Subject: Remote control soccer robot

Hello,

We sell toys through large retail chains, which reopen our prices every year. For next season we need a small remote control soccer robot, 200,000 a year. It is a cheap product, so parts and handling count for a lot.

The child drives it to a light ball, keeps the ball while driving and turning, and kicks with either foot. The ball comes with it and should roll at least 1 m on a hard floor. The next kick should be ready within 2 s. We want 0.4 m/s or more, on hard floors, short carpet and ramps of 1 in 30. The arms are posed by hand, must stay put, and either hand should hold the ball. The eyes light up and it makes sounds.

With its arms hanging it must stand in a pack space 135 mm high, 115 mm wide and 130 mm long, and weigh under 160 g. It runs for an hour on one 3.7 V rechargeable cell, as our other toys do, and recharges within two hours from a USB-C lead. It works with our existing 2.4 GHz hand controller and must stop when the signal is lost.

It is for children from six, indoors, to EN 71 and EN 62115. They will hold a wheel or a leg while it runs; nothing may break or get hot. The cell must not come out without a tool.

Our maker is a toy moulder. Its moulds can have two side slides at most, and assembly is by hand with screwdrivers and simple fixtures.

Regards,
Product buying

The designer's answer:

**What the robot has to withstand**

I take 142 g as the robot's mass, so its weight is 1.4 N. It must start, stop and climb without falling over. A kick must be fast, yet the leg ends every kick against a stop. Children will also stall the wheels and push on the legs. At 200,000 a year and a low price, moulded pieces, small stock motors and few kinds of screw are the basis.

**Driving instead of walking**

A walking figure within 135 mm has legs of about 65 mm and steps of perhaps 40 mm. At 0.4 m/s it would need ten steps a second, and it could not balance while it kicks. I put the figure in front of a backpack column on a low base with two driven wheels. The feet hover 1.9 mm above the floor, and the legs are free to kick.

The wheels have 20 mm tyres on a track of 37 mm. Each has its own N20 motor, so the robot steers by their difference in speed. Starting to 0.5 m/s in 0.3 s takes 0.142 × 1.67 = 0.24 N. The ramp adds 0.05 N, and carpet perhaps 0.14 N. That is 0.43 × 10 / 2 = 2.2 N mm per wheel, against 6 N mm rated.

The motor's 14,000 rpm needs gearing: 3.2 × 3.2 × 2.4 = 24.6 to 1. Under load the wheel turns at about 483 rpm, which gives 0.5 m/s. Module 0.5 gears climb the column, and the motors lie across it, 51 mm up. This keeps the base low but raises the centre of mass.

**Staying upright**

I estimate the centre of mass at 54 mm above the floor and 9 mm ahead of the axle. A plain skid under the nose would be the cheapest third support. The centre lies only some 20 mm behind it, so drag with a friction above 20/54 = 0.37 would tip the wheels off the floor when the robot coasts. An 11 mm acetal roller replaces it, with rounded edges that slide sideways in turns.

The robot rears at 9/54 of g, or 1.6 m/s², which is about a full start. Two acetal domes behind the wheels catch it. They stand 1.4 mm clear. At the foot of a 1 in 30 ramp the floor rises 0.9 mm over the 27 mm to their rear edge, so the wheels keep their grip.

**One motor for two kicks**

A motor for each leg would add 5.3 g and another driver. One reversible motor instead turns two kick gears against each other, at 3.2 × 3.2 × 3.6 = 36.9 to 1. Each gear pushes a lug on its leg through a window of 198 degrees. Turning one way kicks left and turning the other way kicks right, while the other leg hangs in its window.

The leg swings 70 degrees in a pulse of about 0.06 s. With the 3 degree idle that averages 1,200 degrees/s, or 1.2 m/s at a toe 57 mm from the hip. The drive's peak is 45 N mm. The return spring takes 17.3 N mm at full swing and the leg's weight about 2.

The spring also turns the motor back, which I expect to take about a second. At rest some 7.9 N mm remains after friction, and the motor needs 6. That margin is thin: the motor's drag must be measured, and the spring strengthened if it is higher. No encoder or second pulse is then needed.

**When the leg meets its stop**

The spinning rotor would drive the teeth on after the leg has stopped. The first kick gear is therefore a slip clutch with two springy acetal arms in notches. It carries the stalled motor's 2 × 3.2 × 0.9 = 5.8 N mm and should slip at about 10. The kick gear then sees at most 10 × 3.2 × 3.6 = 115 N mm, or 12.8 N at its 9 mm pitch radius. Over 2.8 mm of tooth, with a form factor of 0.25, that is 37 MPa, against a yield of about 65 for acetal. Every kick repeats it, so fatigue needs a life test, and the clutch a lower slip torque if teeth crack.

Both legs hang on one 3 mm shaft of C10C steel, with an E-clip at each end. Circlips would need pliers, while a simple fixture pushes E-clips on from the side. Their hold is to be tested. If a child presses a foot upward with 50 N, 10.3 mm outside the gearbox, the shaft sees 515 / 2.65 = 194 MPa. Drawn wire stands that, as it yields at about 300 MPa; a hard sideways push is still to be tested.

**Keeping and holding the ball**

The ball is a hollow ABS shell of about 4 g, 32 mm across its six-sided faces. Two hooked floor arms reach round it and leave 55 mm between their tips, so it can leave straight ahead but is caught in turns.

The inner edge of each boot is 11 mm off the middle. Alone it would push a centred ball aside by arcsin(11/16) = 43 degrees. The ball's (55 − 32)/2 = 11.5 mm of side room would be used up after 12 mm, and it would run into a hook. Each toe therefore reaches inward ahead of the nose, as a low wall that ends 1.2 mm from the middle. Its corner is rounded to 0.6 mm, which leaves arcsin(1.8/16.6) = 6 degrees, or 30 × 0.11 = 3.3 mm aside on the way to the hooks' tips. It makes the feet a left and a right piece.

Motors in the arms would need leads through the shoulders. Shoulders and elbows turn on 4.2 mm pegs instead, each braked by an O-ring under a screw's flange. A split collar in each palm snaps into the ball's six-sided openings.

**Pieces that come straight out of the mould**

Injection moulding suits this volume. The body is split on the centre plane, because all gears and joints turn about axes across it. Pin holes, bosses and screw wells then lie in the direction in which the mould opens. A front and back split would need slides for them.

Walls are about 1.3 mm and drafted. Body, legs and arms are ABS, which is tough and can be cemented. Gears, wheels, roller and skids are acetal, since they run on steel or rub on the floor. The lens is milky polystyrene and takes one lamp's light to both eyes and the crown. The wheel and the battery cover need two slides each, the most that the maker allows. The two return springs are wound from spring steel wire.

Motors, pins, screws, E-clips, O-rings, cell, switch, socket, lamp and speaker are bought.

**Electrics and leads**

One two-layer board, 36 × 41 mm, stands in the column with the 2.4 GHz radio, three motor bridges and the charger. All motors stop when the signal is lost. Three stalled motors take 2.5 A, within the 6 A of the cell's protection. A resettable fuse in each wheel motor's lead cuts off a held wheel, and the kick motor gets only short pulses.

The motor, lamp and speaker leads are 0.8 mm thick and plugged, with a different spacing for each plug. No lead crosses a moving joint or goes to the right shell. The maker doesn't solder, so the board comes with its switch and socket, and motors, lamp and speaker with their leads, ready soldered at a somewhat higher price.

**Building and opening it**

Head, legs, arms and gearbox are built first. The kick gears are timed on a three-pin fixture. The left shell then lies open side up and takes motors, speaker, tail, board, head, gearbox, nose and right leg. The right shell closes over them with four screws. Wheel gears, gear covers and floor arms follow from each side, so a wheel train can be reached without opening the body. The cell goes in last, under a cover with a hook and a captive M2 screw.

**Check against the brief**

- Pack space: met, 120 mm high, 101 mm wide and 118 mm long with the arms hanging.
- Mass under 160 g: met by estimate, 142 g.
- 0.4 m/s: met by calculation on a hard floor at 3.7 V, 0.5 m/s; a nearly empty cell is to be tested.
- Hard floors: met by calculation. Ramp of 1 in 30: torque and clearance are enough, but a full start uphill rears the robot onto its skids and is to be tested. There it rears at 1.3 m/s², so the controller must spread the start over 0.4 s instead of 0.3. Short carpet: to be tested, as only 1.4 mm is clear under the skids; if they drag, skids and base must be raised.
- Kick with either foot: provided. By calculation a centred ball leaves 6 degrees off straight and clears the hooks; the direction is to be tested. Ball rolling 1 m: not expected with the ball as drawn. At 1 m/s it gets there if it slows by less than 0.5 m/s². But its faces are flat, and tipping over each 40 degree edge without a bounce costs about a quarter of its energy, every 12 mm. That predicts a miss, so the faces must be domed and the roll then tested. A nearly empty cell swings the leg only about 59 degrees, so it needs a longer pulse.
- Next kick within 2 s: about 1 s expected, to be tested with the spring's thin margin.
- Keeping the ball in turns, arms that stay put and hands that hold the ball: to be tested.
- Lit eyes and sound: provided.
- One hour of play on a 3.7 V cell: 0.4 Ah at a mean 0.4 A gives just one hour, with no reserve; to be tested. As cells age, it needs a lower mean current, or a larger cell with a deeper cover and a stronger charger.
- Charging within two hours by USB-C: 0.4 / 0.26 = 1.5 h plus the slow end of the charge; to be tested.
- Controller and signal loss: provided for, to be tested with your handset.
- Held wheel or leg: protected as above, strength and heating to be tested.
- Cell behind a tool: met. EN 71 and EN 62115: to be tested.
- Two slides: met. Assembly with screwdrivers and simple fixtures: met, as the E-clips are pushed on and the soldered parts are bought ready. The 25 screws and the timing fixture cost labour.
- Low price: not costed.

design.py (build123d, millimetres) builds the pieces and their assembly, and ends with product, the parts list, where each made piece names the folder of its shop programs. Its other words: bodies: what moves as one, the first standing still; joins: how the copies of a body hold; joints: a tree, each at 0 in the pose drawn; stops: copies that meet at the end of a range; couples: gears, screws, belts and cables; followers: pushed along until they touch; rolls: how it runs on the floor; springs: their two ends; cables: drawn only; order: each copy with the way it comes from, and how far; show: about six seconds of the product at work; along: threaded on before the wire is fixed; beside: lies by the product; yearly: how many are made in a year; spec: the ratings, loads, sizes and flows of such a product; drives: what moves each axis; tools: tool points with their payload. Part 1 of 3:

FILE: design.py
"""Remote-controlled soccer robot: two driven wheels, two kicking legs, posable arms.

x points to the robot's left, y to its back, z up. Side outlines are (y, z, corner radius), plans (x, y, radius),
front outlines (x, z, radius). A left piece is modelled; the right one is its mirror image.
"""
import functools
import itertools
import math

from build123d import *


# ---- Mouldings
WALL = 1.3
RIB = 1.1
DRAFT = 0.8  # degrees
PIN_DRAFT = 0.6  # degrees, on bosses and in wells
SHUT_DRAFT = 3  # degrees, on the edges of openings where the two halves of a mould shut on each other
COVE, ROOT = 0.6, 0.4  # radii of the inside corners between walls, and at the roots of ribs and bosses
PILOT_D, CLEAR_D, WELL_D, BOSS_D = 1.6, 2.2, 4.3, 4.2  # for 2 mm tapping screws
TUBE_D = WELL_D + 2 * RIB
SCREW_L = 7
ARM_SCREW_D, ARM_SCREW_L, ARM_PILOT_D, ARM_FLANGE_D = 2.3, 6, 1.85, 6  # washer-head tapping screws of shoulders and elbows
PILOT_L, SPIGOT_D = 6.8, 3

# ---- Axes, as (y, z)
HIP = (-4.5, 57.5)
KICK = 70  # degrees that a leg swings forward
KICK_IDLE = 3  # degrees that a kick gear turns from its middle before it meets its leg
SHOULDER = (-0.7, 90.5)
UPPER_ARM_L, FOREARM_L = 13, 23.5
ELBOW_SWING = (-76.5, 76.5)  # degrees forward of straight, where the forearm meets the upper arm; the shoulders turn all round
SHOULDER_POSE, ELBOW_POSE = {1: 2, -1: 4}, {1: 27, -1: 31}  # left, right
AXLE = (22.5, 10)
WHEEL_D = 20


def polar(centre, r, angle):
    return (centre[0] + r * math.cos(math.radians(angle)), centre[1] + r * math.sin(math.radians(angle)))


def bearing(a, b):
    return math.degrees(math.atan2(b[1] - a[1], b[0] - a[0]))


# ---- Gears: all module 0.5, 20 degrees
MODULE, SHIFT, BACKLASH, PINION_BACKLASH = 0.5, 0.3, 0.06, 0.04
PINION_Z, SPUR_Z, WHEEL_Z, KICK_Z = 10, 32, 24, 36
SPUR_W, PINION_W, IDLER_W = 2.2, 3.4, 2.8
CLUSTER_W = SPUR_W + PINION_W
PIN_D, PIN_L, KICK_PIN_L, AXLE_D, AXLE_L, HIP_SHAFT_D, HIP_SHAFT_L = 1.5, 10, 12, 2, 14, 3, 51
CLIP_X, CLIP_GROOVE_D, CLIP_GROOVE_W, CLIP_D, CLIP_MOUTH, CLIP_T = 23.95, 1.9, 0.54, 4.8, 1.61, 0.5  # a DIN 6799 E-clip at each end of the hip shaft keeps its leg on; 1 mm of shaft stands beyond its groove
RUN = 0.2  # play of a moulded bore on the hip shaft or on a peg, and end play at each side of a gear
GRIP = 0.01  # interference of a moulded bore on a steel pin, as a share of its diameter; blind holes at both ends keep each pin
SLIP = 0.14  # play of a greased gear on its pin, and of the pin's far end in the piece that closes its gearbox
GEAR_BOSS_D = 3.4
STAGE = MODULE * (PINION_Z + SPUR_Z) / 2
IDLER = polar(AXLE, MODULE * (WHEEL_Z + SPUR_Z) / 2, 78)
SECOND = polar(IDLER, STAGE, 84)
FIRST = polar(SECOND, STAGE, 132)
MOTOR_WAY = 58
WHEEL_MOTOR = polar(FIRST, STAGE, MOTOR_WAY)
IDLER_X, SECOND_X, FIRST_X, WHEEL_MOTOR_X = 12.1, 17.6, 21, 17  # faces of the wheel train
PIN_X, FIRST_PIN_X = 9.7, 12.3  # floors of the pins' holes in the shell
PINION_X = 18  # inner face of a wheel motor's pinion, which runs clear of the motor's boss and of the gear cover
WHEEL_ROOM_D, PINION_ROOM_D = 14.2, 7.3  # the shell stands 0.5 clear of the teeth of the wheel and of that pinion
KICK_STAGE = MODULE * (PINION_Z + KICK_Z) / 2
KICK_RIGHT, KICK_LEFT = polar(HIP, KICK_STAGE, 100), polar(HIP, KICK_STAGE, 13.5)  # two clusters that turn against each other
KICK_FIRST = polar(KICK_RIGHT, STAGE, 48)
KICK_MOTOR_WAY = 24
KICK_MOTOR = polar(KICK_FIRST, STAGE, KICK_MOTOR_WAY)
KICK_GEAR_X, KICK_FIRST_X = 1.6, 4.7
# The kick's first gear is a slip clutch: two springy arms of its pinion rest, ungreased, in notches of its wheel. It carries the stalled motor's 5.8 N mm and slips at about 10,
# which spares the kick gear's teeth when a leg meets its stop.
CLUTCH_WEB, CLUTCH_SLEEVE_D, CLUTCH_HUB_D, CLUTCH_NOTCHES = 1, 3.4, 6.5, 12
CLUTCH_ARM_R, CLUTCH_R, CLUTCH_LIFT, CLUTCH_RAMP = (4.2, 5.2), 5.4, 0.3, 26  # arms, bore of the wheel, how far a tooth lifts, degrees of its flanks at the crest
TIMING_D, TIMING_R, TIMING_ANGLE, KICK_TIMING_R = 1.6, 4.4, 75, 5.3  # holes for the three pins of the fixture that times the kick train at its middle
LUG_R, LUG_ARC = (4.3, 6.2), (100, 150)  # the hip plate's lug, which the kick gear pushes
LUG_RAMP = 1.1  # its tip is cut back so far, to slip behind the parked spring
MOTOR_D, MOTOR_FLATS, MOTOR_L, MOTOR_SHAFT_D, MOTOR_SHAFT_L, MOTOR_BOSS_D, MOTOR_BOSS_H = 12, 10, 15, 1.5, 4.3, 4, 0.6  # N20 can
MOTOR_TAB, MOTOR_TAB_L = 4.3, 1.2
KNURL_D, KNURL_Z = 1.57, (1.6, 3.8)  # straight knurl on the motor's shaft, under its pinion
CRADLE_D, CRADLE_X, CRADLE_FINGERS = 14.8, 7.5, ((0, 60), (120, 240))  # a wheel motor's cradle; degrees from its upper flat of the fingers that hold the right motor until the body is shut
SPRING_WIRE, SPRING_R, SPRING_PITCH, SPRING_LEGS, SPRING_X, SPRING_FREE = 0.5, 3.5, 0.52, (11, 8), 5, -170
SPRING_START, SPRING_TURNS = -80, 6  # with the coil lying greased on its boss, 12 N mm at rest and 17.3 at full kick; the motor needs 6 to turn back
SPRING_POST_D, PARK_POST_D, PARK_ANGLE = 2.6, 1.6, 12  # the moving leg waits, wound up, on a post so many degrees behind its place, until the lug lifts it off

# ---- Body shells
TORSO = {0: [(-19, 65.6), (-19.3, 86.8, 1.6), (-14.2, 92.8, 5), (-4, 96.7, 9), (11, 101), (11, 65.6)],
         7: [(-18, 65.7), (-18.2, 87, 1.6), (-13.1, 92.4, 5), (-4, 96.3, 9), (11, 100.7), (11, 65.7)],
         13.3: [(-15.3, 65.8), (-15.7, 87.5, 1.6), (-10.8, 91.5, 5), (-4, 95.5, 9), (11, 100.2), (11, 65.8)],
         17: [(-11.9, 65.9), (-11.8, 86, 1.6), (-8.4, 89.9, 5), (-3, 93.9, 9), (11, 99), (11, 65.9)]}
TORSO_X = max(TORSO)
BACK_TOP, BACK_LEAN = (24.5, 104), 12  # the back of the column leans; s runs down it, n out of it


def on_back(s, n=0):
    return polar(polar(BACK_TOP, s, BACK_LEAN - 90), n, BACK_LEAN)


PACK_X, PACK_Y, BASE_Z, BASE_Y = 21.3, 6.3, 1.5, (14, 38)
COLUMN = [(BASE_Y[0], BASE_Z, 1.8), (BASE_Y[0], 24, 8), (7.3, 36, 5), (PACK_Y, 101.7, 2.2), (*on_back(-4.7), 2), (*on_back(62), 8), (BASE_Y[1], BASE_Z, 1.8)]
PACK_SLOPE = 21.7  # degrees that the backpack's roof rises to the rear
PACK_ROOF = [(-3, -150), (-3, 0.1), (16.6, -0.5, 8), (PACK_X, -5, 5), (PACK_X, -150)]  # across that slope
BLOCK = [(9.6, 97), (10.2, 110.2, 1.5), (21.7, 110.9, 1.5), (23.6, 106, 1.5), (22, 97)]
BLOCK_FRONT = [(-3, 96), (15.5, 96), (11.9, 112), (-3, 112)]
PACK_RIVETS, RIVET_D = [(17.9, 97.8), (20.7, 99), (19.6, 91.2)], 0.9
PACK_PANELS = [[(16.6, 98.6, 0.8), (21.3, 100.6, 0.8), (23.2, 94, 0.8), (20.2, 89.6, 0.8), (17.6, 89.6, 0.8)], [(9, 81, 1), (17, 81, 1), (19.5, 69, 1), (9, 69, 1)]]
WEB_X, RIM = 10.5, 1.6  # the two gear towers begin at the web
WINDOW_Z = 36
WINDOW_MOUTHS = [[(5, 38.8), (16, 27.8), (16, 9.8), (12, 5.8), (5, 5.8)], [(40, 38.6), (33, 31.6), (33, 26.6), (40, 19.6)]]  # they break the window's four edges, more toward the seam
BASE_TOP = [(10, 8), (25, 8, 3), (33, 22, 2), (42, 22)]  # floor of the window between the towers
POCKET_TOP = 56
TOWER_RECESS_X, TOWER_RECESS_Z = 15.8, (21.4, 27)  # in the front of each tower, over the wheel
WHEEL_SLOT = [(8, -1), (31.3, -1), (31.3, 9), (16.5, 18), (8, 18)]
SHELL_SCREWS = [(15.2, 106.6), (14.3, 93.3), (13.4, 44.6), (31.5, 8.5)]
COVER_SCREWS = [(13.6, 32), (14, 61.3), (34.7, 4.8)]
GUARD_SCREW, GUARD_SEAT_X, GUARD_PEG = (-1.9, 71.4), 19.7, (-1, 77.2)
GUARD_X, GUARD_Z = 13.5, 68.6
GUARD_SEAM = TORSO_X + 0.1
GUARD_FRONT = [(GUARD_X, GUARD_Z - 0.06), (GUARD_SEAM, GUARD_Z), (24.2, GUARD_Z - 0.1, 1.4), (26.6, 63.8, 7), (27.7, 55.2), (GUARD_X, 55)]
GUARD_SIDE = [(-16.1, 50), (-15.2, 70), (PACK_Y - 0.1, 70), (PACK_Y - 0.1, 66.5), (-3.5, 50)]
BULGE, BULGE_X = (-1, 70.5), 22.4
SHOULDER_X, SHOULDER_D, PEG_D, PEG_L = 19.3, 12.8, 4.2, 1.7
RING_BORE, RING_CORD, RING_GAP, RING_ROOM_D = 4, 1, 0.8, 6.5  # the O-ring that a screw's flange squeezes to hold an arm's pose
THRUST_R = 5.6  # the upper arm's four ribs bear on the shoulder out to here
NOSE_TAB = [(16.2, 8.15), (20.3, 8.15), (20.3, 9.6), (16.2, 9.6)]
SPEAKER_Y, SPEAKER_D, SPEAKER_H = 23.6, 20, 4
BOARD_W, BOARD_S, BOARD_N, BOARD_T = 36, (3, 44), -6, 1.2
SWITCH_AT, CELL_PLUG_AT, USB_AT, CHARGE_LAMP_AT = (-6.5, 40.5), (0, 32.6), (4.2, 40.7), (11.5, 41.2)  # (x, s)
PORT_X = CHARGE_LAMP_AT[0] + 1.3  # half width of the opening for switch, socket and charging lamp
USB_SIZE, USB_LEGS, USB_LEG_D = (8.94, 3.26, 9.25), (4.8, 4.3), 0.7  # upright USB Type-C receptacle, whose mouth is flush with the battery cover
SWITCH_LEVER = 6  # stands 1.5 out of the battery cover
PLUGS = {"left motor": (14.6, 41), "right motor": (-14.6, 41), "kick motor": (-14.3, 32.6), "speaker": (14.3, 32.2), "lamp": (13.6, 15.5)}  # (x, s)
PLUG_SPANS = {"left motor": 2.5, "right motor": 1.25, "kick motor": 1.5, "speaker": 3, "lamp": 1}  # between the two leads: no two plugs are alike
CELL_PLUG_PITCH, CELL_PLUG_ROOM = 2.5, (5.4, -2, 2.6)  # JST EH, three ways; half width and s of its opening
LEAD_D, CELL_LEAD_D = 0.8, 1.2  # 28 and 24 AWG
NUT_S, HOOK_S, HOOK_W = 49.5, 1, 8
SKID_D = 5.4
TAIL_AT, TAIL_CLEAR, TAIL_Z, TAIL_W, TAIL_Y = (12, 48), 1.4, (3, 5), 16, 22  # two skids behind the wheels catch the robot when it rears, and clear the foot of a 3 degree slope

# ---- Gear covers, floor arms, nose
COVER_X, COVER_TOP, COVER_BULGE_X = PACK_X + 1.4, 66.5, 28.2
COVER_BULGE = [(9.6, 65.8, 2), (19.3, 65.5, 2), (32, 43.7, 1.8), (25.3, 39, 1.8), (16.5, 36.8, 2), (9.6, 42, 2)]
COVER_PLATE = [(19.7, 39.2, 0.4), (29.7, 44.6, 0.4), (18.6, 63.6, 0.4), (11.2, 63.6, 0.4), (11.2, 54.5, 0.4)]
COVER_RIVETS = [(24.9, 50), (27.9, 45), (20.3, 40.9)]
PISTON = [(21.5, 40.5, 1), (29.3, 41, 1), (30.3, 35.5, 1), (29.5, 33.5, 1), (30.7, 28, 1), (32.5, 25.5, 1), (25, 24.6, 1.2)]
HUB_CAP = (16, 7.6)
RAMS, RAM_X, RAM_D, RAM_TOP = (28.6, 34.6), 25.3, 5.6, 22.6
LEDGE_Z, LEDGE_T = 14, 1.5
LEDGE = [(PACK_X, 11.2), (29.8, 11.3, 1), (33.6, 23.5, 22), (28.8, 37.7, 1), (PACK_X, 37.8)]
BLADE_AT, BLADE_TILT, BLADE_T = (0, 22, 9.7), 1.1, 2.8
BLADE = [(38.2, 31.5, 2), (50.3, -24.8, 4), (49.4, -56.7, 2), (39.6, -62.8, 6), (36, -67, 2), (27.1, -62.9, 2), (30.5, -53.6, 2), (42.2, -53, 6.5), (42.7, -33, 12),
         (31.5, -11.5, 2), (31.2, 13, 3), (34, 23.5, 20), (30.6, 33.8, 1.8)]
TONGUE_X, TONGUE_Y, TONGUE_T = 25.3, (20, 32.8), BLADE_T
BLADE_SCREWS, BLADE_LUG_X, BLADE_LUG_T = [(21.2, 5.6), (29.8, 5.6)], 30.6, 2
NOSE = [(-7.7, 31), (-7.7, -11.7, 1.6), (0, -14.6, 4), (7.7, -11.7, 1.6), (7.7, 31)]
NOSE_TOP = [(-16, 17.3), (-9.5, 17.3), (-7, 18.1), (4, 15.6), (20, 17.2), (29, 22), (33, 22)]
NOSE_FLOOR = 9.6
ROLLER_Y, ROLLER_D, ROLLER_W, ROLLER_EDGE = -6.8, 11, 2.5, 0.6  # the roller under the nose is the third floor contact, large enough to run on carpet
ROLLER_PIN_D, ROLLER_HUB_D, ROLLER_RIM, ROLLER_WEB, ROLLER_ROOM = 1.2, 3.6, 1.4, 1.3, 0.45
FORK_W, FORK_GAP, FORK_FRONT, FORK_CHEEK = 6, ROLLER_W + 1.2, 2.4, 2.8  # its fork is as wide as the pin is long; the gap leaves room for the roller's gate mark
FORK_SEAT, FORK_REACH = (ROLLER_D + FORK_CHEEK) / 2, ROLLER_D / 2 + ROLLER_ROOM  # height of the fork's seat in the nose; its bridge lies so far behind the pin
PRONG_T, PRONG_W, SNAP_ROOM = 0.8, 2.4, 0.25  # the fork's two prongs, and the room between their barbs and the nose's floor

# ---- Battery cover, as (x, s); its back
DOOR = [(-19.4, HOOK_S, 3), (19.4, HOOK_S, 3), (19.4, 55, 3), (-19.4, 55, 3)]
DOOR_H, DOOR_HUMP, DOOR_HUMP_S, DOOR_EAR_S, DOOR_EAR_X = 3, 8.2, 36.3, (17, 37), 20.1
DOOR_SCREW_L, DOOR_THREAD_L, DOOR_WAIST_D, DOOR_HOLE_D, DOOR_SEAT = 7, 2.3, 1.4, 1.75, 3.7  # waisted M2 screw: its thread, once through the cover's narrow hole, keeps it there
CELL_SIZE, CELL_S, CELL_ROOM = (32, 25, 6), 17.3, 7  # 602530 pouch with its protection board

# ---- Pelvis, which is the kick gearbox
PELVIS_X, PELVIS_EDGE_X = 10.2, 6.7
PELVIS_BACK = [(1.5, 87, 6), (17.9, 90.6, 6), (17.6, 49.8, 8), (7, 49.6, 3)]
PELVIS = {0: [(-16.5, 45.9, 11.4), (-16.4, 85.8, 6), *PELVIS_BACK, (2.5, 45.9, 8)], PELVIS_X: [(-14.8, 47.4, 10), (-14.6, 85.8, 6), *PELVIS_BACK, (2.3, 47.4, 8)]}
PELVIS_SCREWS, PELVIS_PEG, PELVIS_PEG_D = [(-9.1, 82), (13.6, 70.2)], (10.8, 65.3), 2.4

# ---- Legs
PLATE_X, THIGH_X, THIGH_R, STEP_Z = (10.5, 13), (11.6, 13.3, 22, 23.8), 9.3, 52.2
THIGH = [(-13.9, 47.2), (-13.9, 66.8, 9.2), (4.8, 66.8, 9.2), (4.8, 50, 3), (0.5, 47.2)]
THIGH_FACE = [(-10.5, 47.4), (-10.2, 62.9, 5.4), (1.2, 62.9, 5.4), (1.8, 50.4, 3), (-0.5, 47.4)]
KNEE, KNEE_D = (-6.5, 46), 7.4
ANKLE_NOTCH = (26.2, 5, 22.6)  # its inner corner
PLATE_PEG, PLATE_PEG_D = polar(HIP, 6, 60), 3.2
SHIN = {43.1: [(10.6, -13), (28.2, -12.7, 4.8), (28.2, 4.3, 2.6), (10.6, 4.6)],
        26: [(13.2, -3.9), (27.3, -3.7, 4.2), (27.3, 8.2, 2.6), (13.2, 8.4)],
        20.3: [(14, -0.9), (27, -0.7, 3.8), (27, 6.4, 2.4), (14, 6.6)]}
FOOT_X, FOOT_TOP = 20.5, 20.1
FOOT = {z: (toe, 9.33 - z / 60) for z, toe in {1.8: -7.6, 4: -6.7, 7: -4.6, 11.2: -2.7, 16: -2, 21: -1.8, 26: -1.6}.items()}  # z: toe y, half width
FOOT_SIDE = [(-10, 1.9), (-10, FOOT_TOP), (2.2, FOOT_TOP), (5.8, 25.8, 1), (13.2, 20.2, 1), (12.7, 16.6), (10.8, 16), (9.8, 8.5), (-1.5, 1.9)]
ANKLE_W, ANKLE_Y, ANKLE_Z, BARB = 10, (0.9, 6.3), 13, 0.45
TOE_X, TOE_Y, TOE_Z = (1.2 - FOOT_X, 4), (-18, -16.5), (2.4, 14)  # the left toe's wall, which reaches inward ahead of the nose to 1.2 from the middle
TOE_WEBS, TOE_FLOOR = (-7.9, 2), [(-18.6, -17.2), (2.6, -17.2), (2.6, -5), (-7.3, -5), (-7.3, -11.5), (-18.6, -15.7)]

# ---- Arms: the upper arm about the shoulder axis, the forearm about the elbow axis, both hanging
HOOD_SIDE = [(-5.8, -6.5), (-6.3, 6.8, 6), (6.3, 6.8, 6), (5.8, -6.5)]
HOOD_FRONT = [(19.9, 9), (23.9, 9), (34.1, -2.8), (30.8, -6.3), (23.4, -6.45), (19.9, -1.3)]
TUBE_FRONT = [(23.4, -4), (31.6, -4), (36, -10.6), (36, -13), (29.2, -13), (29.2, -11.3), HOOD_FRONT[4]]
TUBE_W, ELBOW_D, ELBOW_X = 6.4, 8.4, (29.2, 33.6, 38.8)
ELBOW_BOSS = [(-3.9, 4, 3.6), (4.1, 4, 3.6), (3.8, -2.4, 3), (0, -6.4, 1.6), (-3.6, -2.4, 3)]
FOREARM_X, HAND_X = 31, 34.6  # its inner rim, and the middle of thumb and finger
FOREARM_SIDE = [(-4.6, -2.2), (-5.1, -29, 5), (6.5, -29, 5), (6.5, -19, 9), (4.4, -2.2)]  # its top is square across, and stops the elbow both ways
FOREARM_OUT, FOREARM_SPLAY = 36.5, 8.5  # x of its outer face at the elbow, and degrees that this leans out
PALM, COLLAR_R, PRONG_X, PRONG_ROOT_X = (0.6, -FOREARM_L), (3.05, 4.4), 29.3, 35.8
PALM_X, PALM_TOP = 32.2, -17  # the rim falls back to this seat of the ball, so that the barbs stand behind the ball's wall
WRIST_Z = PALM[1] + 2.8  # the forearm's hollow ends here; below, the collar is joined fully to the hand's wall
BARB_R, BARB_X = 5.2, (30.05, 30.35)  # crest of a barb; its back slopes at 45 degrees, to let the ball go
BARB_SLOT_W, BARB_SLOT_R, BARB_SLOT_X = 3.2, 7.6, 38.3  # the slot behind a barb: width, reach, and where its sides begin to lean
FINGER, FINGER_T = [(-3, -27.5), (-3.5, -36.4, 2), (5.2, -36.4, 2), (4.5, -27.5)], 3.8
THUMB, THUMB_R = ((HAND_X, -4.2, -21.8), (HAND_X, -7, -25.4)), 2.1

# ---- Head: z: (half width at the seam, cheek corner, eye corner, y of the middle ridge)
SEAM_Y, HEAD_TOP, HEAD_AXIS = -4.7, 119.6, 102.5
DOME = [[(-13, 117.2), (-19.4, 113.2)], [(1.5, 117.8), (6.1, 114.6)]]  # (y, z) on the helmet's ridge, in front and behind
FACE = {96.8: (7.2, (6.4, -10.8), (3.6, -15.9), -17.6), 98.7: (9, (8.6, -10), (6.2, -14.4), -17.9), 103.2: (10.1, (9.6, -10.8), (7.4, -14.4), -18.2),
        106.3: (10.9, (10.3, -11), (8.4, -14.9), -18.7), 110.6: (12.3, (11.6, -10.8), (8.9, -15.1), -19.4), 112.3: (12.4, (11.5, -10.6), (8.6, -14.7), -19),
        121: (9.5, (8.4, -8.6), (5.4, -11), -13)}
NAPE = {96.8: 1.2, 98.7: 2.4, 103.2: 4.6, 106.3: 5.3, 110.6: 5.9, 112.3: 5.8, 121: 3.5}  # y of the back of the head
NECK = [(6.6, SEAM_Y), (6.3, -9.2, 1.5), (3.9, -11.6), (3.5, -12.8), (0, -13.7, 3)]
NECK_ROOM = [*NECK[:2], (3, -12.4), NECK[4]]
NECK_BACK = [(6.6, SEAM_Y), (6.4, -1, 2), (3.5, 1.2, 2)]
NAPE_SEAT = [(7.7, -1, 2), (4.4, 2.4, 2)]
NECK_Z, NECK_KEY = 89.3, (90.6, 93.2)
EAR_Z, EAR_D, EAR_X = 103, 11.2, 12.9
EYE, EYE_D, RING_D, EYE_Y = (5, 105.2), 4.7, 7, -16.4
VISOR = [(0, 106.2), (10.2, 107.7), (9.6, 103.5), (0, 103.2)]
VISOR_Y = -11.4  # floor of the recess that takes the mask
MASK_GATE = (0, VISOR_Y - 0.7, 104.7)  # floor of the dimple in the mask's back that sinks its gate mark
GATE_ROOM_D = 2.4  # hole in the face shell behind that mark
CROWN, CROWN_Y = [(-2.1, 115.7), (2.1, 115.7), (4.6, 121), (-4.6, 121)], -6.6
VENT = [(6, 116.2), (8.2, 116.2), (8.4, 119), (5.6, 119)]
LENS_Y = (VISOR_Y + 1.2, VISOR_Y + 2.4)
LENS_KEEL = [(-17, 115.1), (LENS_Y[1], 115), (SEAM_Y - 0.15, 116.6)]  # underside of the crown's light guide
HEAD_SCREW, LAMP_Z = (6, 111.5), 110

# ---- Ball: a truncated icosahedron
BALL_AT, BALL_TURN = (3.7, -58.2, 15.9), (-51.6, 21.8, -61.4)
BALL_HEX, BALL_PENT, BALL_PAD, BALL_HOLE, BALL_PEG_R = 15.9, 16.3, 0.35, 5.5, 14.1


# ---- Features that all mouldings share
def at_x(x):
    return Plane.YZ.offset(x)


def at_y(y):
    return Plane.XZ.offset(-y)


def at_z(z):
    return Plane.XY.offset(z)


def on_x(x, at, way=1, turn=0):
    """The place of a round piece whose own z runs along x, turned about it."""
    return Plane((x, *at), x_dir=(0, *polar((0, 0), 1, turn)), z_dir=(way, 0, 0)).location


BACK = Plane((0, *BACK_TOP), x_dir=(1, 0, 0), z_dir=(0, *polar((0, 0), 1, BACK_LEAN)))
BLADE_PLACE = Pos(BLADE_AT) * Rot(BLADE_TILT, 0, 0) * Pos(0, -BLADE_AT[1], 0)


def outline(points, inset=0):
    """A closed line through corners (u, v, radius), drawn inset from them."""
    spots = [Vector(p[0], p[1]) for p in points]
    hand = math.copysign(1, sum(a.cross(b).Z for a, b in zip(spots, spots[1:] + spots[:1])))
    bends = []
    for k, p in enumerate(spots):
        a, b = (p - spots[k - 1]).normalized(), (spots[(k + 1) % len(spots)] - p).normalized()
        q = p + Vector(-a.Y - b.Y, a.X + b.X) * (hand * inset / (1 + a.dot(b)))
        r = max(points[k][2] - math.copysign(1, a.cross(b).Z * hand) * inset, 0.25) if len(points[k]) > 2 else 0
        half = math.acos(min(a.dot(b), 1)) / 2
        bends.append([q - a * r * math.tan(half), q + (b - a).normalized() * (r / math.cos(half) - r), q + b * r * math.tan(half)] if r else [q])
    edges = []
    for corner, following in zip(bends, bends[1:] + bends[:1]):
        edges += [Edge.make_three_point_arc(*corner)] if len(corner) > 1 else []
        edges.append(Edge.make_line(corner[-1], following[0]))
    return Wire(edges)


def rect(u0, u1, v0, v1, *radius):
    return [(u0, v0, *radius), (u1, v0, *radius), (u1, v1, *radius), (u0, v1, *radius)]


def both(points):
    """A half outline and its mirror image about u = 0."""
    return [*points, *((-p[0], *p[1:]) for p in points[::-1] if p[0])]


def lofted(plane, rows, smooth=False):
    """A solid through rows of (height, outline, inset)."""
    return Solid.make_loft([plane(h) * outline(points, inset) for h, points, inset in rows], not smooth)


def rise(length, angle=DRAFT):
    return abs(length) * math.tan(math.radians(angle))


def rounded(solid, plane, radius):
    """The solid with the edges of its face on that plane rounded."""
    return solid.fillet(radius, [e for e in solid.edges() if all(abs(plane.to_local_coords(e @ t).Z) < 1e-4 for t in (0, 0.5, 1))])


def corners(solid, inside, among=None):
    """The solid's sharp inside corners, or its sharp outside edges."""
    sides, found = {}, []
    for face in solid.faces():
        for edge in face.edges():
            sides.setdefault(edge, []).append(face)
    for edge in among or sides:
        a, b = (sides[edge][k].normal_at(edge @ 0.5) for k in (0, -1))
        if a.get_angle(b) > 25 and solid.is_inside(edge @ 0.5 + (a - b).normalized() * 0.02) == inside:
            found.append(edge)
    return found


def coved(room, mouth, radius=COVE):
    """A room with its edges rounded, but for those of its mouth, so that the walls round it meet in a radius."""
    return Compound([cell.fillet(radius, [e for e in corners(cell, False) if abs(mouth.to_local_coords(e @ 0.5).Z) > 1e-4]) for cell in room.solids()])


def pad(plane, points, start, end, inset=0, draft=DRAFT, edge=0):
    """An outline extruded from start to end, narrowing by the draft; edge rounds its far end."""
    solid = lofted(plane, [(start, points, inset), (end, points, inset + rise(end - start, draft))])
    return rounded(solid, plane(end), edge) if edge else solid


def slab(plane, points, start, end, inset=0):
    return Solid.extrude(Face(plane(start) * outline(points, inset)), plane(end).origin - plane(start).origin)


def block(x0, x1, y0, y1, z0, z1):
    return slab(at_z, rect(x0, x1, y0, y1), z0, z1)


def post(plane, at, d, start, end, tip=None, edge=0):
    """A round boss or well, d across at its end and wider by the draft at its start; or a cone from d to tip."""
    wide, narrow = (d + 2 * rise(end - start, PIN_DRAFT), d) if tip is None else (d, tip)
    seat = Plane(plane(start).from_local_coords(at), z_dir=plane(end).origin - plane(start).origin)
    solid = Solid.make_cylinder(wide / 2, abs(end - start), seat) if wide == narrow else Solid.make_cone(wide / 2, narrow / 2, abs(end - start), seat)
    return rounded(solid, plane(end), edge) if edge else solid


def bore(plane, at, d, start, end, lead=0):
    """A pin hole from its mouth at start, with a lead-in chamfer."""
    hole = post(plane, at, d, start, end, d)
    return hole.fuse(post(plane, at, d + 2 * lead, start, start + math.copysign(lead, end - start), d)) if lead else hole


def pilot(plane, at, start, end, d=PILOT_D):
    """The drafted hole in which a tapping screw cuts its thread."""
    mouth = d + rise(end - start, PIN_DRAFT)
    return post(plane, at, 2 * d - mouth, start, end).fuse(post(plane, at, mouth + 0.3, start, start + math.copysign(0.25, end - start), mouth - 0.2))


def lead_in(plane, points, start, end):
    """The chamfer at the mouth of the slot that takes this outline."""
    return lofted(plane, [(start, points, -abs(end - start)), (end, points, 0)])


def sector(plane, at, radii, angles, start, end, draft=0):
    """A piece of a ring between two radii and two angles."""
    def ring(t):
        r0, r1 = radii[0] + t, radii[1] - t
        arcs = [[polar(at, r, a) for a in (angles[0] + math.degrees(t / r), sum(angles) / 2, angles[1] - math.degrees(t / r))] for r in (r0, r1)]
        return Wire([Edge.make_three_point_arc(*arcs[0]), Edge.make_line(arcs[0][2], arcs[1][2]), Edge.make_three_point_arc(*arcs[1][::-1]), Edge.make_line(arcs[1][0], arcs[0][0])])
    return Solid.make_loft([plane(start) * ring(0), plane(end) * ring(rise(end - start, draft))], True)


def turned(at, angle, points):
    """An outline turned by an angle and moved to a place."""
    return [(*polar(polar(at, p[0], angle), p[1], angle + 90), *p[2:]) for p in points]


def join(*solids):
    add(list(solids))


def cut(*solids):
    add(list(solids), mode=Mode.SUBTRACT)


def stand(piece, *solids, radius=ROOT):
    """Joins ribs or bosses to the piece, with a radius at their roots."""
    join(*solids)
    fillet(corners(piece.solid(), True, piece.edges(Select.NEW)), radius)


def keep(solid):
    add(solid, mode=Mode.INTERSECT)


def lathe(*profile):
    with BuildPart() as piece:
        with BuildSketch(Plane.XZ):
            Polygon(*profile, align=None)
        revolve(axis=Axis.Z)
    return piece.part


def other_side(part):
    with BuildPart() as mirrored:
        add(part)
        mirror(about=Plane.YZ, mode=Mode.REPLACE)
    return mirrored.part


def motor_seat(at, way, start, end):
    """The room for a motor's can, its flats square to the line of its gears."""
    round_part = post(at_x, at, MOTOR_D + 0.06, start, end)
    return round_part & pad(at_x, turned(at, way, rect(-MOTOR_FLATS / 2 - 0.03, MOTOR_FLATS / 2 + 0.03, -8, 8)), end, start, draft=-PIN_DRAFT)


def motor_lead_in(start, end):
    """The chamfer at the mouth of a wheel motor's cradle."""
    flats = turned(WHEEL_MOTOR, MOTOR_WAY, rect(-MOTOR_FLATS / 2, MOTOR_FLATS / 2, -8, 8))
    return post(at_x, WHEEL_MOTOR, MOTOR_D + 2 * abs(end - start), start, end, MOTOR_D) & lead_in(at_x, flats, start, end)


# ---- Body
def torso_rows(wall=0):
    rows = [(x, points, 0) for x, points in TORSO.items()]
    if wall:  # the room is open below and to the rear
        rows = [(x, [(p[0] + (p[0] > 0) * 3, 60 if p[1] < 70 else p[1], *p[2:]) for p in points], inset)
                for (_, points, _), x, inset in zip(rows, (-1, 7, 12.7, TORSO_X - wall), (wall - 0.05, wall, wall, 0.7 * wall))]
    return rows


def pack_roof(inset=0):
    """The backpack's rounded shoulder, run along the slope of its roof."""
    across = Plane((0, PACK_Y, COLUMN[3][1]), x_dir=(1, 0, 0), z_dir=(0, *polar((0, 0), -1, PACK_SLOPE)))
    return slab(across.offset, PACK_ROOF, -60, 60, inset)


def window(grow=0, depth=WEB_X):
    """The opening between the two gear towers."""
    return pad(at_x, [(0, 8), *BASE_TOP[1:-1], (46, 22), (46, WINDOW_Z), (0, WINDOW_Z)], *((depth, -1) if grow else (-1, depth)), -grow, PIN_DRAFT, 0 if grow else COVE)


def deep_pocket():
    """Side outline of the wheel train's room: it stays under the motor."""
    flat = turned(WHEEL_MOTOR, MOTOR_WAY, [(-MOTOR_FLATS / 2 - WALL, v) for v in (24, -3.6)])
    return [(0, -3), (0, flat[0][1]), *flat, (46, flat[1][1]), (46, -3)]


def rim_openings():
    """(side outline, depth from the seam) of the window's mouths, the seats of pelvis and tail, and the ports of the back."""
    ports = ((HOOK_S - 0.1, HOOK_S + 3.2, HOOK_W / 2 + 0.2), (CELL_PLUG_AT[1] + CELL_PLUG_ROOM[1], CELL_PLUG_AT[1] + CELL_PLUG_ROOM[2], CELL_PLUG_ROOM[0]),
             (SWITCH_AT[1] - 2.4, SWITCH_AT[1] + 2.4, PORT_X))
    return [*((mouth, WEB_X) for mouth in WINDOW_MOUTHS), (rect(3, 12, 49.25, 67.8), WEB_X), (rect(BASE_Y[1] - 2, BASE_Y[1] + 1, TAIL_Z[0] - 0.05, TAIL_Z[1] + 0.05), TAIL_W / 2 + 0.15),
            *(([on_back(*p) for p in rect(s0, s1, -2, 1)], depth) for s0, s1, depth in ports)]


def rim_opening(points, depth):
    return pad(at_x, points, depth, -1, draft=-SHUT_DRAFT)


def guard_seat():
    return pad(at_x, rect(-22, PACK_Y + 0.5, 50, GUARD_Z + 0.25), 30, GUARD_X - 0.1, draft=PIN_DRAFT)


@functools.cache
def shell_half():
    """What the two body shells share: torso, backpack, column and base."""
    with BuildPart() as column:
        join(pad(at_x, COLUMN, 0, PACK_X, draft=PIN_DRAFT, edge=0.8))
        keep(pack_roof().fuse(block(-3, 30, -5, 50, -5, 85)))
        join(pad(at_x, BLOCK, 0, 16) & slab(at_y, BLOCK_FRONT, 0, 30))
        cut(window())
    with BuildPart() as room:
        join(pad(at_x, [*COLUMN[:3], (PACK_Y, 112), on_back(-10), *COLUMN[5:]], -1, PACK_X - WALL, WALL, PIN_DRAFT) & pack_roof(WALL))
        cut(window(WALL, WEB_X + 1), pad(at_x, deep_pocket(), PACK_X, WEB_X, -WALL - 0.1), pad(at_x, rect(0, 46, -3, POCKET_TOP + WALL + 0.1), PACK_X, WHEEL_MOTOR_X))
        cut(post(at_x, WHEEL_MOTOR, CRADLE_D, PACK_X - 0.8, CRADLE_X))  # motor cradle
    with BuildPart() as pocket:
        join(pad(at_x, deep_pocket(), PACK_X + 1, WEB_X + WALL, -0.1), pad(at_x, rect(0, 46, 30, POCKET_TOP), PACK_X + 1, WHEEL_MOTOR_X + WALL))
        keep(pad(at_x, COLUMN, PACK_X + 1, WEB_X, RIM, PIN_DRAFT))
        cut(post(at_x, COVER_SCREWS[0], BOSS_D, WEB_X, PACK_X + 2), pad(at_x, rect(COVER_SCREWS[2][0] - BOSS_D / 2 - 0.1, 42, 0, COVER_SCREWS[2][1] + BOSS_D / 2 + 0.1, 2), WEB_X, PACK_X + 2))
    with BuildPart() as shell:
        chest, chest_room = torso_rows(), torso_rows(WALL)
        join(lofted(at_x, chest[:3], smooth=True), lofted(at_x, chest[2:]))
        join(column.part, post(at_x, SHOULDER, SHOULDER_D, 0.5, SHOULDER_X, edge=0.8))
        join(post(at_x, BULGE, 26.4, 12, TORSO_X + 0.1, 23.8) & block(0, 30, -20, 20, GUARD_Z, 90), *(pad(at_x, panel, PACK_X - 2, PACK_X + 0.6, draft=5) for panel in PACK_PANELS))
        join(*(post(at_x, at, RIVET_D, PACK_X, PACK_X + 0.9, edge=0.25) for at in PACK_RIVETS))
        cut(pad(at_x, rect(5, 20, *TOWER_RECESS_Z), PACK_X + 1, TOWER_RECESS_X, draft=3) - pad(at_x, COLUMN, 0, PACK_X + 2, 0.45, PIN_DRAFT))
        cut(coved(room.part, at_x(-1)))
        cut(coved(pad(at_x, [p[:2] for p in BLOCK], -1, 15, WALL) & slab(at_y, BLOCK_FRONT, 0, 30, WALL), at_x(-1)))
        cut(lofted(at_x, chest_room[:3], smooth=True).fuse(rounded(lofted(at_x, chest_room[2:]), at_x(TORSO_X - WALL), COVE)) - block(-2, 30, PACK_Y + 0.3, 30, 50, TORSO[0][0][1] + 1.2))
        cut(post(at_x, SHOULDER, SHOULDER_D - 2 * WALL, -1, SHOULDER_X - PEG_L))
        cut(guard_seat(), *(rim_opening(*opening) for opening in rim_openings()))

        # Inside
        stand(shell, pad(at_x, [on_back(*p) for p in rect(DOOR_EAR_S[0] - 1.5, DOOR_EAR_S[1] + 3.2, -7.8, -0.8)], PACK_X - 0.5, DOOR_EAR_X - WALL))  # wall behind the battery cover's grip
        join(pad(at_x, [on_back(NUT_S + s, n) for s, n in rect(-3.6, 3.6, -4.2, -0.8)], PACK_X - 0.9, 0))  # bar for the battery cover's nut
        for s in (12, 37):  # guides of the board
            stand(shell, pad(at_x, [on_back(*p) for p in rect(s - 0.7, s + 0.7, BOARD_N - BOARD_T - 1.4, -0.8)], PACK_X - 1, BOARD_W / 2 - 1.4))
        for s in (BOARD_S[0] - 0.85, BOARD_S[1] + 0.85):  # its end stops
            join(pad(at_x, [on_back(*p) for p in rect(s - 0.7, s + 0.7, BOARD_N - BOARD_T - 0.5, -0.8)], PACK_X - 1, 11) & pack_roof(0.5))
        join(pad(at_x, [on_back(*p) for p in rect(-3, BOARD_S[0] - 0.85, BOARD_N - BOARD_T - 0.4, -0.8)], PACK_X - 1, 17.9) & pack_roof(0.5))  # the upper one's root in the roof
        join(pad(at_x, [*rect(SEAM_Y - 0.85, SEAM_Y + 0.85, NECK_KEY[0], 95.4)[:3], (SEAM_Y - 0.85, 94.5)], SHOULDER_X - 1, NECK[0][0] + 0.2, draft=PIN_DRAFT))  # rib beside the neck
        for way in (-1, 1):  # rails over the speaker's rim
            rail = [(0.15, -0.5), (1.3, -0.5), (1.3, 2.3), (-1.1, 2.3), (-1.1, 1.15), (0.15, 1.15)]
            join(pad(at_x, [(SPEAKER_Y + way * (SPEAKER_D / 2 + u), WINDOW_Z + WALL + v) for u, v in rail], WEB_X + 0.5, 0, draft=PIN_DRAFT))
        cut(lead_in(at_x, rect(SPEAKER_Y - SPEAKER_D / 2 + 0.5, SPEAKER_Y + SPEAKER_D / 2 - 0.5, WINDOW_Z + WALL + 0.8, WINDOW_Z + WALL + 1), -0.1, 0.6))
        stand(shell, pad(at_x, rect(TAIL_Y + 0.5, TAIL_Y + 0.5 + RIB + 0.2, TAIL_Z[1] + 0.05, 7.2), WEB_X + 0.5, 0, draft=PIN_DRAFT))  # rib over the tail's tongue
        join(pad(at_x, [(14.8, 7.5), (25.6, 7.5), (25.6, 12.4, 1), (14.8, 12.4, 1)], WEB_X + 0.5, NOSE[-1][0] + 0.15))  # cheek that takes the nose
        join(*(post(at_x, at, 4, WEB_X + 0.5, WEB_X - 1.9) for at in (IDLER, SECOND)))
        stand(shell, post(at_x, COVER_SCREWS[1], BOSS_D, PACK_X - 1, PACK_X - 8))
        cut(coved(pocket.part, at_x(PACK_X + 1), 0.5), pad(at_x, [on_back(*p) for p in [(DOOR_EAR_S[0] - 0.2, 2), (DOOR_EAR_S[0] - 0.2, -3.2), (DOOR_EAR_S[0] + 3.4, -6.6), (DOOR_EAR_S[1] - 0.6, -6.6),
                                                          (DOOR_EAR_S[1] + 2, -3.2), (DOOR_EAR_S[1] + 2, 2)]], PACK_X + 1, DOOR_EAR_X))  # recess for the battery cover's grip
        for at, d, spigot, root in ((GUARD_SCREW, BOSS_D, SPIGOT_D, TORSO_X), (PELVIS_PEG, 3.4, PELVIS_PEG_D, PACK_X)):  # the pelvis hangs on these
            stand(shell, post(at_x, at, d, root - 0.5, PELVIS_X + 0.1))
            join(post(at_x, at, spigot, PELVIS_X + 0.5, PELVIS_X - 1.2, spigot, edge=0.3))
        join(pad(at_x, rect(PELVIS_PEG[0] - 1.2, PELVIS_PEG[0] + 0.2, POCKET_TOP + 0.5, PELVIS_PEG[1]), PACK_X - 0.5, PELVIS_X + 0.6, draft=PIN_DRAFT))  # rib of the rear one
        stand(shell, post(at_x, FIRST, GEAR_BOSS_D + 0.3, WEB_X + 0.5, FIRST_X - CLUSTER_W - RUN))
        cut(motor_seat(WHEEL_MOTOR, MOTOR_WAY, 1, WHEEL_MOTOR_X), bore(at_x, WHEEL_MOTOR, PINION_ROOM_D, WHEEL_MOTOR_X - 1, PACK_X), post(at_x, AXLE, WHEEL_ROOM_D, PACK_X, WEB_X + WALL),
            pad(at_x, WHEEL_SLOT, PACK_X + 1, IDLER_X + IDLER_W), slab(at_x, NOSE_TAB, 5, WEB_X, -0.05),
            lead_in(at_x, NOSE_TAB, NOSE[-1][0], NOSE[-1][0] + 0.6) & block(0, WEB_X, 0, 30, NOSE_TAB[0][1] - 0.05, 15),
            *(bore(at_x, at, PIN_D * (1 - GRIP), WEB_X + WALL, PIN_X, 0.2) for at in (IDLER, SECOND)), bore(at_x, AXLE, AXLE_D * (1 - GRIP), WEB_X + WALL, PIN_X, 0.2),
            bore(at_x, FIRST, PIN_D * (1 - GRIP), FIRST_X - CLUSTER_W - RUN, FIRST_PIN_X, 0.2), *(pilot(at_x, at, PACK_X, PACK_X - PILOT_L) for at in COVER_SCREWS))
        cut(slab(at_x, [on_back(*p) for p in rect(*BOARD_S, BOARD_N - BOARD_T, BOARD_N)], -1, BOARD_W / 2 + 0.15, -0.1),
            lead_in(at_x, [on_back(*p) for p in rect(10, 39, BOARD_N - BOARD_T, BOARD_N)], BOARD_W / 2 - 1.5, BOARD_W / 2 - 0.8),
            slab(BACK.offset, [polar((0, NUT_S), 2.4, 60 * k) for k in range(6)], -WALL - 1.75, -WALL),
            slab(at_x, [on_back(NUT_S + s, n) for s, n in rect(-1.1, 1.1, -6, 1)], -1, 1.1),
            *(pad(at_x, rect(SPEAKER_Y + y - 0.85, SPEAKER_Y + y + 0.85, WINDOW_Z - 1, WINDOW_Z + WALL + 0.5), -1, 6) for y in (-4.8, -1.6, 1.6, 4.8)))  # sound slots
        cut(slab(at_z, both(NECK[::-1] + NAPE_SEAT), NECK_Z, 101, -0.15),
            bore(at_x, SHOULDER, PEG_D + RUN, SHOULDER_X, TORSO_X, 0.3), pilot(at_x, GUARD_SCREW, TORSO_X + 0.1, 11.2), bore(at_x, GUARD_PEG, 2.1, TORSO_X + 1, 14))
        join(pad(at_x, rect(SEAM_Y - 0.72, SEAM_Y + 0.72, NECK_KEY[0] + 0.2, NECK_KEY[1]), 8, NECK[0][0] - 1.6, edge=0.4))  # key that holds the neck
    return shell.part


def shell_tube(at, d, end):
    """A shell screw's tube, from inside the wall that it stands on."""
    if at[1] > 100:
        return post(at_x, at, d, 19.5, end) & slab(at_y, BLOCK_FRONT, 0, 30, 0.5).fuse(pack_roof(0.5))
    return post(at_x, at, d, PACK_X - 0.8 if at[1] > POCKET_TOP else WEB_X + 0.8, end)

@functools.cache
def make_shell_left():
    with BuildPart() as shell:
        add(shell_half())
        stand(shell, *(shell_tube(at, BOSS_D - 0.2, -0.7) for at in SHELL_SCREWS[1:]))  # their ends enter the right shell
        join(shell_tube(SHELL_SCREWS[0], BOSS_D - 0.2, -0.7), shell_tube(SHELL_SCREWS[0], TUBE_D, 0))
        tip = 0.3 - CRADLE_X  # the fingers hold the right motor, plugged in, while the right shell comes down over it
        join(*(sector(at_x, WHEEL_MOTOR, (4, CRADLE_D / 2 - 0.03), (MOTOR_WAY + a, MOTOR_WAY + b), CRADLE_X + 0.5, tip, PIN_DRAFT)
               - motor_seat(WHEEL_MOTOR, MOTOR_WAY, tip - 1, WHEEL_MOTOR_X + 2) - motor_lead_in(tip - 0.1, tip + 0.6) for a, b in CRADLE_FINGERS))
        cut(post(at_x, SHELL_SCREWS[0], WELL_D + 0.2, 18, 8.2), *(pilot(at_x, at, -0.7, PILOT_L - 0.7) for at in SHELL_SCREWS))
    return shell.part


@functools.cache
def make_shell_right():
    with BuildPart() as shell:
        add(shell_half())
        stand(shell, shell_tube(SHELL_SCREWS[1], TUBE_D, 0.1))
        join(*(shell_tube(SHELL_SCREWS[k], TUBE_D, 0.1) for k in (0, 2, 3)), post(at_x, SHELL_SCREWS[1], 8, PACK_X - 1, PACK_X + 1, 7.4),
             post(at_x, KICK_MOTOR, 3, PACK_X - 1, MOTOR_L + MOTOR_BOSS_H + 0.3))  # backs the kick motor
        cut(*(post(at_x, at, WELL_D, PACK_X + 2 if at[1] > POCKET_TOP else WEB_X + WALL + 0.5, 2) for at in SHELL_SCREWS))
        cut(*(bore(at_x, at, BOSS_D - 0.05, 0, 0.7, 0.45) for at in SHELL_SCREWS), *(bore(at_x, at, CLEAR_D, 0, 3) for at in SHELL_SCREWS), motor_lead_in(CRADLE_X - 0.1, CRADLE_X + 0.8))
        cut(post(at_x, polar(KICK_MOTOR, MOTOR_TAB, KICK_MOTOR_WAY + 90), 2.4, MOTOR_L, MOTOR_L + MOTOR_TAB_L + 0.5))  # room for the kick motor's front terminal
        mirror(about=Plane.YZ, mode=Mode.REPLACE)
    return shell.part


def ram(y, d, bottom, top, edge):
    """A mock hydraulic cylinder that stands out from the gear cover."""
    plan = [(COVER_X - 0.9, y - d / 2), (RAM_X + d / 2, y - d / 2 + 0.1, d / 2 - 0.2), (RAM_X + d / 2, y + d / 2 - 0.1, d / 2 - 0.2), (COVER_X - 0.9, y + d / 2)]
    return pad(at_z, plan, bottom, top, draft=0.5, edge=edge)


@functools.cache
def make_gear_cover_left():
    with BuildPart() as cover:
        join(pad(at_x, COLUMN, PACK_X, COVER_X, 0.4) & pad(at_x, [(0, 0), (50, 0), (50, COVER_TOP - 6.5), (20, COVER_TOP), (0, COVER_TOP)], PACK_X, 30))
        join(pad(at_x, COVER_BULGE, COVER_X - 0.5, COVER_BULGE_X, draft=2, edge=1), pad(at_x, PISTON, COVER_X - 0.5, 25.4, draft=3, edge=0.7))
        join(*(ram(y, RAM_D, LEDGE_Z - 0.5, RAM_TOP, 0.8) for y in RAMS))
        join(*(ram(y, 3.2, RAM_TOP - 1, RAM_TOP + 4.4, 1.2) for y in RAMS))
        join(*(pad(at_x, turned((19.3, 59.5), -60, rect(k * 2.4, k * 2.4 + 1.2, -5, 1.3, 0.4)), COVER_BULGE_X - 1, COVER_BULGE_X + 0.7, draft=3) for k in range(4)),  # mock cooling ribs
             pad(at_x, COVER_PLATE, COVER_BULGE_X - 0.5, COVER_BULGE_X + 0.3, draft=3), *(post(at_x, at, RIVET_D, COVER_BULGE_X, COVER_BULGE_X + 0.6, edge=0.25) for at in COVER_RIVETS),
             *(pad(at_x, rect(27, 30.4, z, z + 1.1, 0.4), COVER_X - 0.5, 25.9, draft=2) for z in (33.6, 35.6, 37.6)),
             post(at_x, (29.8, 47.6), 3, COVER_X - 0.5, COVER_BULGE_X - 0.2, edge=1), post(at_x, (17.8, 38.4), 3, COVER_X - 0.5, COVER_BULGE_X + 0.3, edge=1),
             post(at_x, COVER_SCREWS[0], TUBE_D, PACK_X, COVER_X + 1.8, edge=0.4))
        join(slab(at_z, LEDGE, LEDGE_Z - LEDGE_T, LEDGE_Z) & pad(at_x, rect(5, 45, LEDGE_Z - LEDGE_T, LEDGE_Z), PACK_X, 35, draft=PIN_DRAFT),
             post(at_x, HUB_CAP, 7, PACK_X, 28, edge=0.8), pad(at_x, rect(LEDGE[0][1] + 0.3, LEDGE[0][1] + 1.7, 9.6, LEDGE_Z - 0.5), PACK_X, 29),
             pad(at_x, rect(TONGUE_Y[0] - 1.4, TONGUE_Y[1] + 1.4, BLADE_AT[2] - 1.5, LEDGE_Z - 0.5), COVER_X - 0.5, 30.3, draft=PIN_DRAFT),  # socket of the floor arm
             *(post(at_x, at, BOSS_D, COVER_X - 0.5, BLADE_LUG_X) for at in BLADE_SCREWS), *(pad(at_x, rect(y - 1.5, y + 1.5, z + 1.1, 9), COVER_X - 0.5, 30.2) for y, z in BLADE_SCREWS))
        cut(pad(at_x, COVER_BULGE, PACK_X - 1, COVER_BULGE_X - WALL, WALL - 0.1, 2), *(pad(at_x, rect(y - 1.5, y + 1.5, LEDGE_Z + 0.3, RAM_TOP - 1.5, 0.6), PACK_X - 1, RAM_X + 1) for y in RAMS))
        join(pad(at_x, rect(HUB_CAP[0] + 2.5, BLADE_SCREWS[0][0] - 1, BLADE_SCREWS[0][1], BLADE_AT[2] - 1), COVER_X - 0.5, 27.2))  # joins the hub cap fully to the screw's boss
        # Inside
        join(post(at_x, COVER_SCREWS[1], TUBE_D, COVER_BULGE_X - 1, PACK_X), post(at_x, FIRST, GEAR_BOSS_D + 0.4, COVER_BULGE_X - 1, FIRST_X + RUN),
             post(at_x, SECOND, GEAR_BOSS_D, PACK_X + 0.5, SECOND_X + RUN), post(at_x, IDLER, GEAR_BOSS_D, PACK_X + 0.5, IDLER_X + IDLER_W + RUN))
        cut(*(bore(at_x, at, CLEAR_D, PACK_X - 1, COVER_X + 1) for at in COVER_SCREWS), *(post(at_x, at, WELL_D, 30, COVER_X) for at in COVER_SCREWS),
            post(at_x, HUB_CAP, 3.8, 29, COVER_X), *(pilot(at_x, at, BLADE_LUG_X, BLADE_LUG_X - PILOT_L) for at in BLADE_SCREWS),
            BLADE_PLACE * pad(at_x, rect(*TONGUE_Y, 0, TONGUE_T), TONGUE_X - 0.2, 35, -0.02, -PIN_DRAFT),
            bore(at_x, FIRST, PIN_D + SLIP, FIRST_X + RUN, FIRST_PIN_X + PIN_L + 0.5, 0.2), bore(at_x, SECOND, PIN_D + SLIP, SECOND_X + RUN, PIN_X + PIN_L + 0.5, 0.2),
            post(at_x, IDLER, PIN_D + SLIP, IDLER_X + IDLER_W + RUN, PIN_X + PIN_L + 0.5), bore(at_x, AXLE, AXLE_D + SLIP, PACK_X, PIN_X + AXLE_L + 0.3, 0.2))
    return cover.part


def make_gear_cover_right():
    return other_side(make_gear_cover_left())


def guard_arch():
    """The room for the thigh under a hip guard, and its mouths at front and rear, whose upper edges lean for the mould."""
    roof = [(10, GUARD_Z - 1.2), (23.3, GUARD_Z - 1.35, 1), (25.2, 63.4, 6), (26.3, 55), (26.3, 50), (10, 50)]
    lip = [(10, 64.6), (GUARD_SEAM, 64.5), (22.6, 64.2), (24.6, 60.4), (25.2, 55), (25.2, 50), (10, 50)]
    return (slab(at_y, roof, -20, 12) & pad(at_x, rect(-14.2, 14, 40, 80), 10, 28, draft=PIN_DRAFT), slab(at_y, lip, -20, 0),
            pad(at_x, rect(PACK_Y - 0.7, 12, 66.9, roof[1][1]), 22.5, 10, draft=-SHUT_DRAFT))


@functools.cache
def make_hip_guard_left():
    with BuildPart() as guard:
        join(slab(at_y, GUARD_FRONT, -20, 10) & lofted(at_x, [(x, GUARD_SIDE, rise(x - GUARD_SEAM)) for x in (GUARD_X - 1, GUARD_SEAM, 30)]))
        chamfer([e for e in guard.edges() if e.center().Y < -14 and e.center().Z > 57 and e.center().X > GUARD_X + 1 and abs(e.center().X - GUARD_SEAM) > 0.1], 0.5)
        join(post(at_x, BULGE, 23.2, GUARD_SEAM, BULGE_X, 16.4, edge=0.6) & pad(at_x, rect(-20, PACK_Y - 0.15, GUARD_Z - 0.7, 90), TORSO_X, 30))
        cut(*guard_arch())
        join(pad(at_x, rect(-15.25, -14.1, 64.55, 65.7), GUARD_X + 0.5, WEB_X, draft=0))  # tip that runs under the chest
        cut(post(at_x, BULGE, 21.3, TORSO_X - 0.9, BULGE_X - WALL, 14.9) & pad(at_x, rect(-20, PACK_Y - 1.4, GUARD_Z + 0.1, 90), TORSO_X - 1, 30))
        join(post(at_x, GUARD_SCREW, TUBE_D, BULGE_X - 0.8, GUARD_SEAM), post(at_x, GUARD_PEG, 2, BULGE_X - 0.9, TORSO_X - 1, 1.9))
        cut(post(at_x, GUARD_SCREW, WELL_D, 24, GUARD_SEAT_X), bore(at_x, GUARD_SCREW, CLEAR_D, TORSO_X, 21),
            *(pad(at_x, turned(BULGE, a, [(8.7, 0), (10.8, -0.9), (10.8, 0.9)]), 23, 20.4) for a in (113, 176)))
    return guard.part


def make_hip_guard_right():
    return other_side(make_hip_guard_left())


BLADE_HOLES = [tuple((BLADE_PLACE.inverse() * Pos(0, *at)).position)[1:] for at in BLADE_SCREWS]


def blade_lug():
    """The plate under a floor arm's root, which its two screws draw to the gear cover."""
    return pad(at_z, rect(BLADE_LUG_X - 0.05, BLADE_LUG_X + BLADE_LUG_T + 0.05, BLADE_SCREWS[0][0] - 3, TONGUE_Y[1] - 0.1), 0.5, -7, draft=PIN_DRAFT)


@functools.cache
def make_floor_arm_left():
    """Lies flat on z = 0; it is fitted tilted a little, nose down."""
    bevel = [(p[0] - 1.5 * (p[0] > 45 or k == 0), *p[1:]) for k, p in enumerate(BLADE)]
    with BuildPart() as arm:
        join(lofted(at_z, [(0, BLADE, 0), (BLADE_T - 1.2, BLADE, 0.05), (BLADE_T, bevel, 1)]))
        skirt = [(44, -36), (42.7, -33), (31.55, -11.5, 2), (31.3, 9), (30.9, 18.9), (32.5, 18.9), (32.9, 9), (33.15, -11.2, 0.8), (44, -32.3)]
        join(pad(at_z, skirt, 0.5, -6, 0.05) & slab(at_x, [(-33, 1), (-33, -0.6), (-13, -3), (9, -3.8), (25, -5.4), (25, 1)], 20, 42.3))  # the ball runs against it; it ribs the arm back to its screw
        join(pad(at_z, [(31.4, 12), (34.15, 23.5, 20), (30.9, 33), (33, 33), (36.2, 23.5, 22), (33.2, 11)], 0, BLADE_T + 0.7, draft=3))  # bead round the root
        join(pad(at_z, rect(TONGUE_X, 33.5, *TONGUE_Y, 0.8), 0, TONGUE_T, draft=0), pad(at_z, rect(BLADE_LUG_X, 35, 9.5, TONGUE_Y[1] - 3), 0, BLADE_T - 0.2), blade_lug())
        cut(*(post(at_x, at, CLEAR_D, 33, 30) for at in BLADE_HOLES))
    return arm.part


def make_floor_arm_right():
    return other_side(make_floor_arm_left())


NOSE_SEAT = [(-20, 0), (-20, BASE_Z), (-10, BASE_Z), (BASE_Y[0] - 0.4, 5), (BASE_Y[0] - 0.2, 8.15), (24.8, 8.15, 3), (32.8, 22.1), (40, 22.1), (40, 0)]
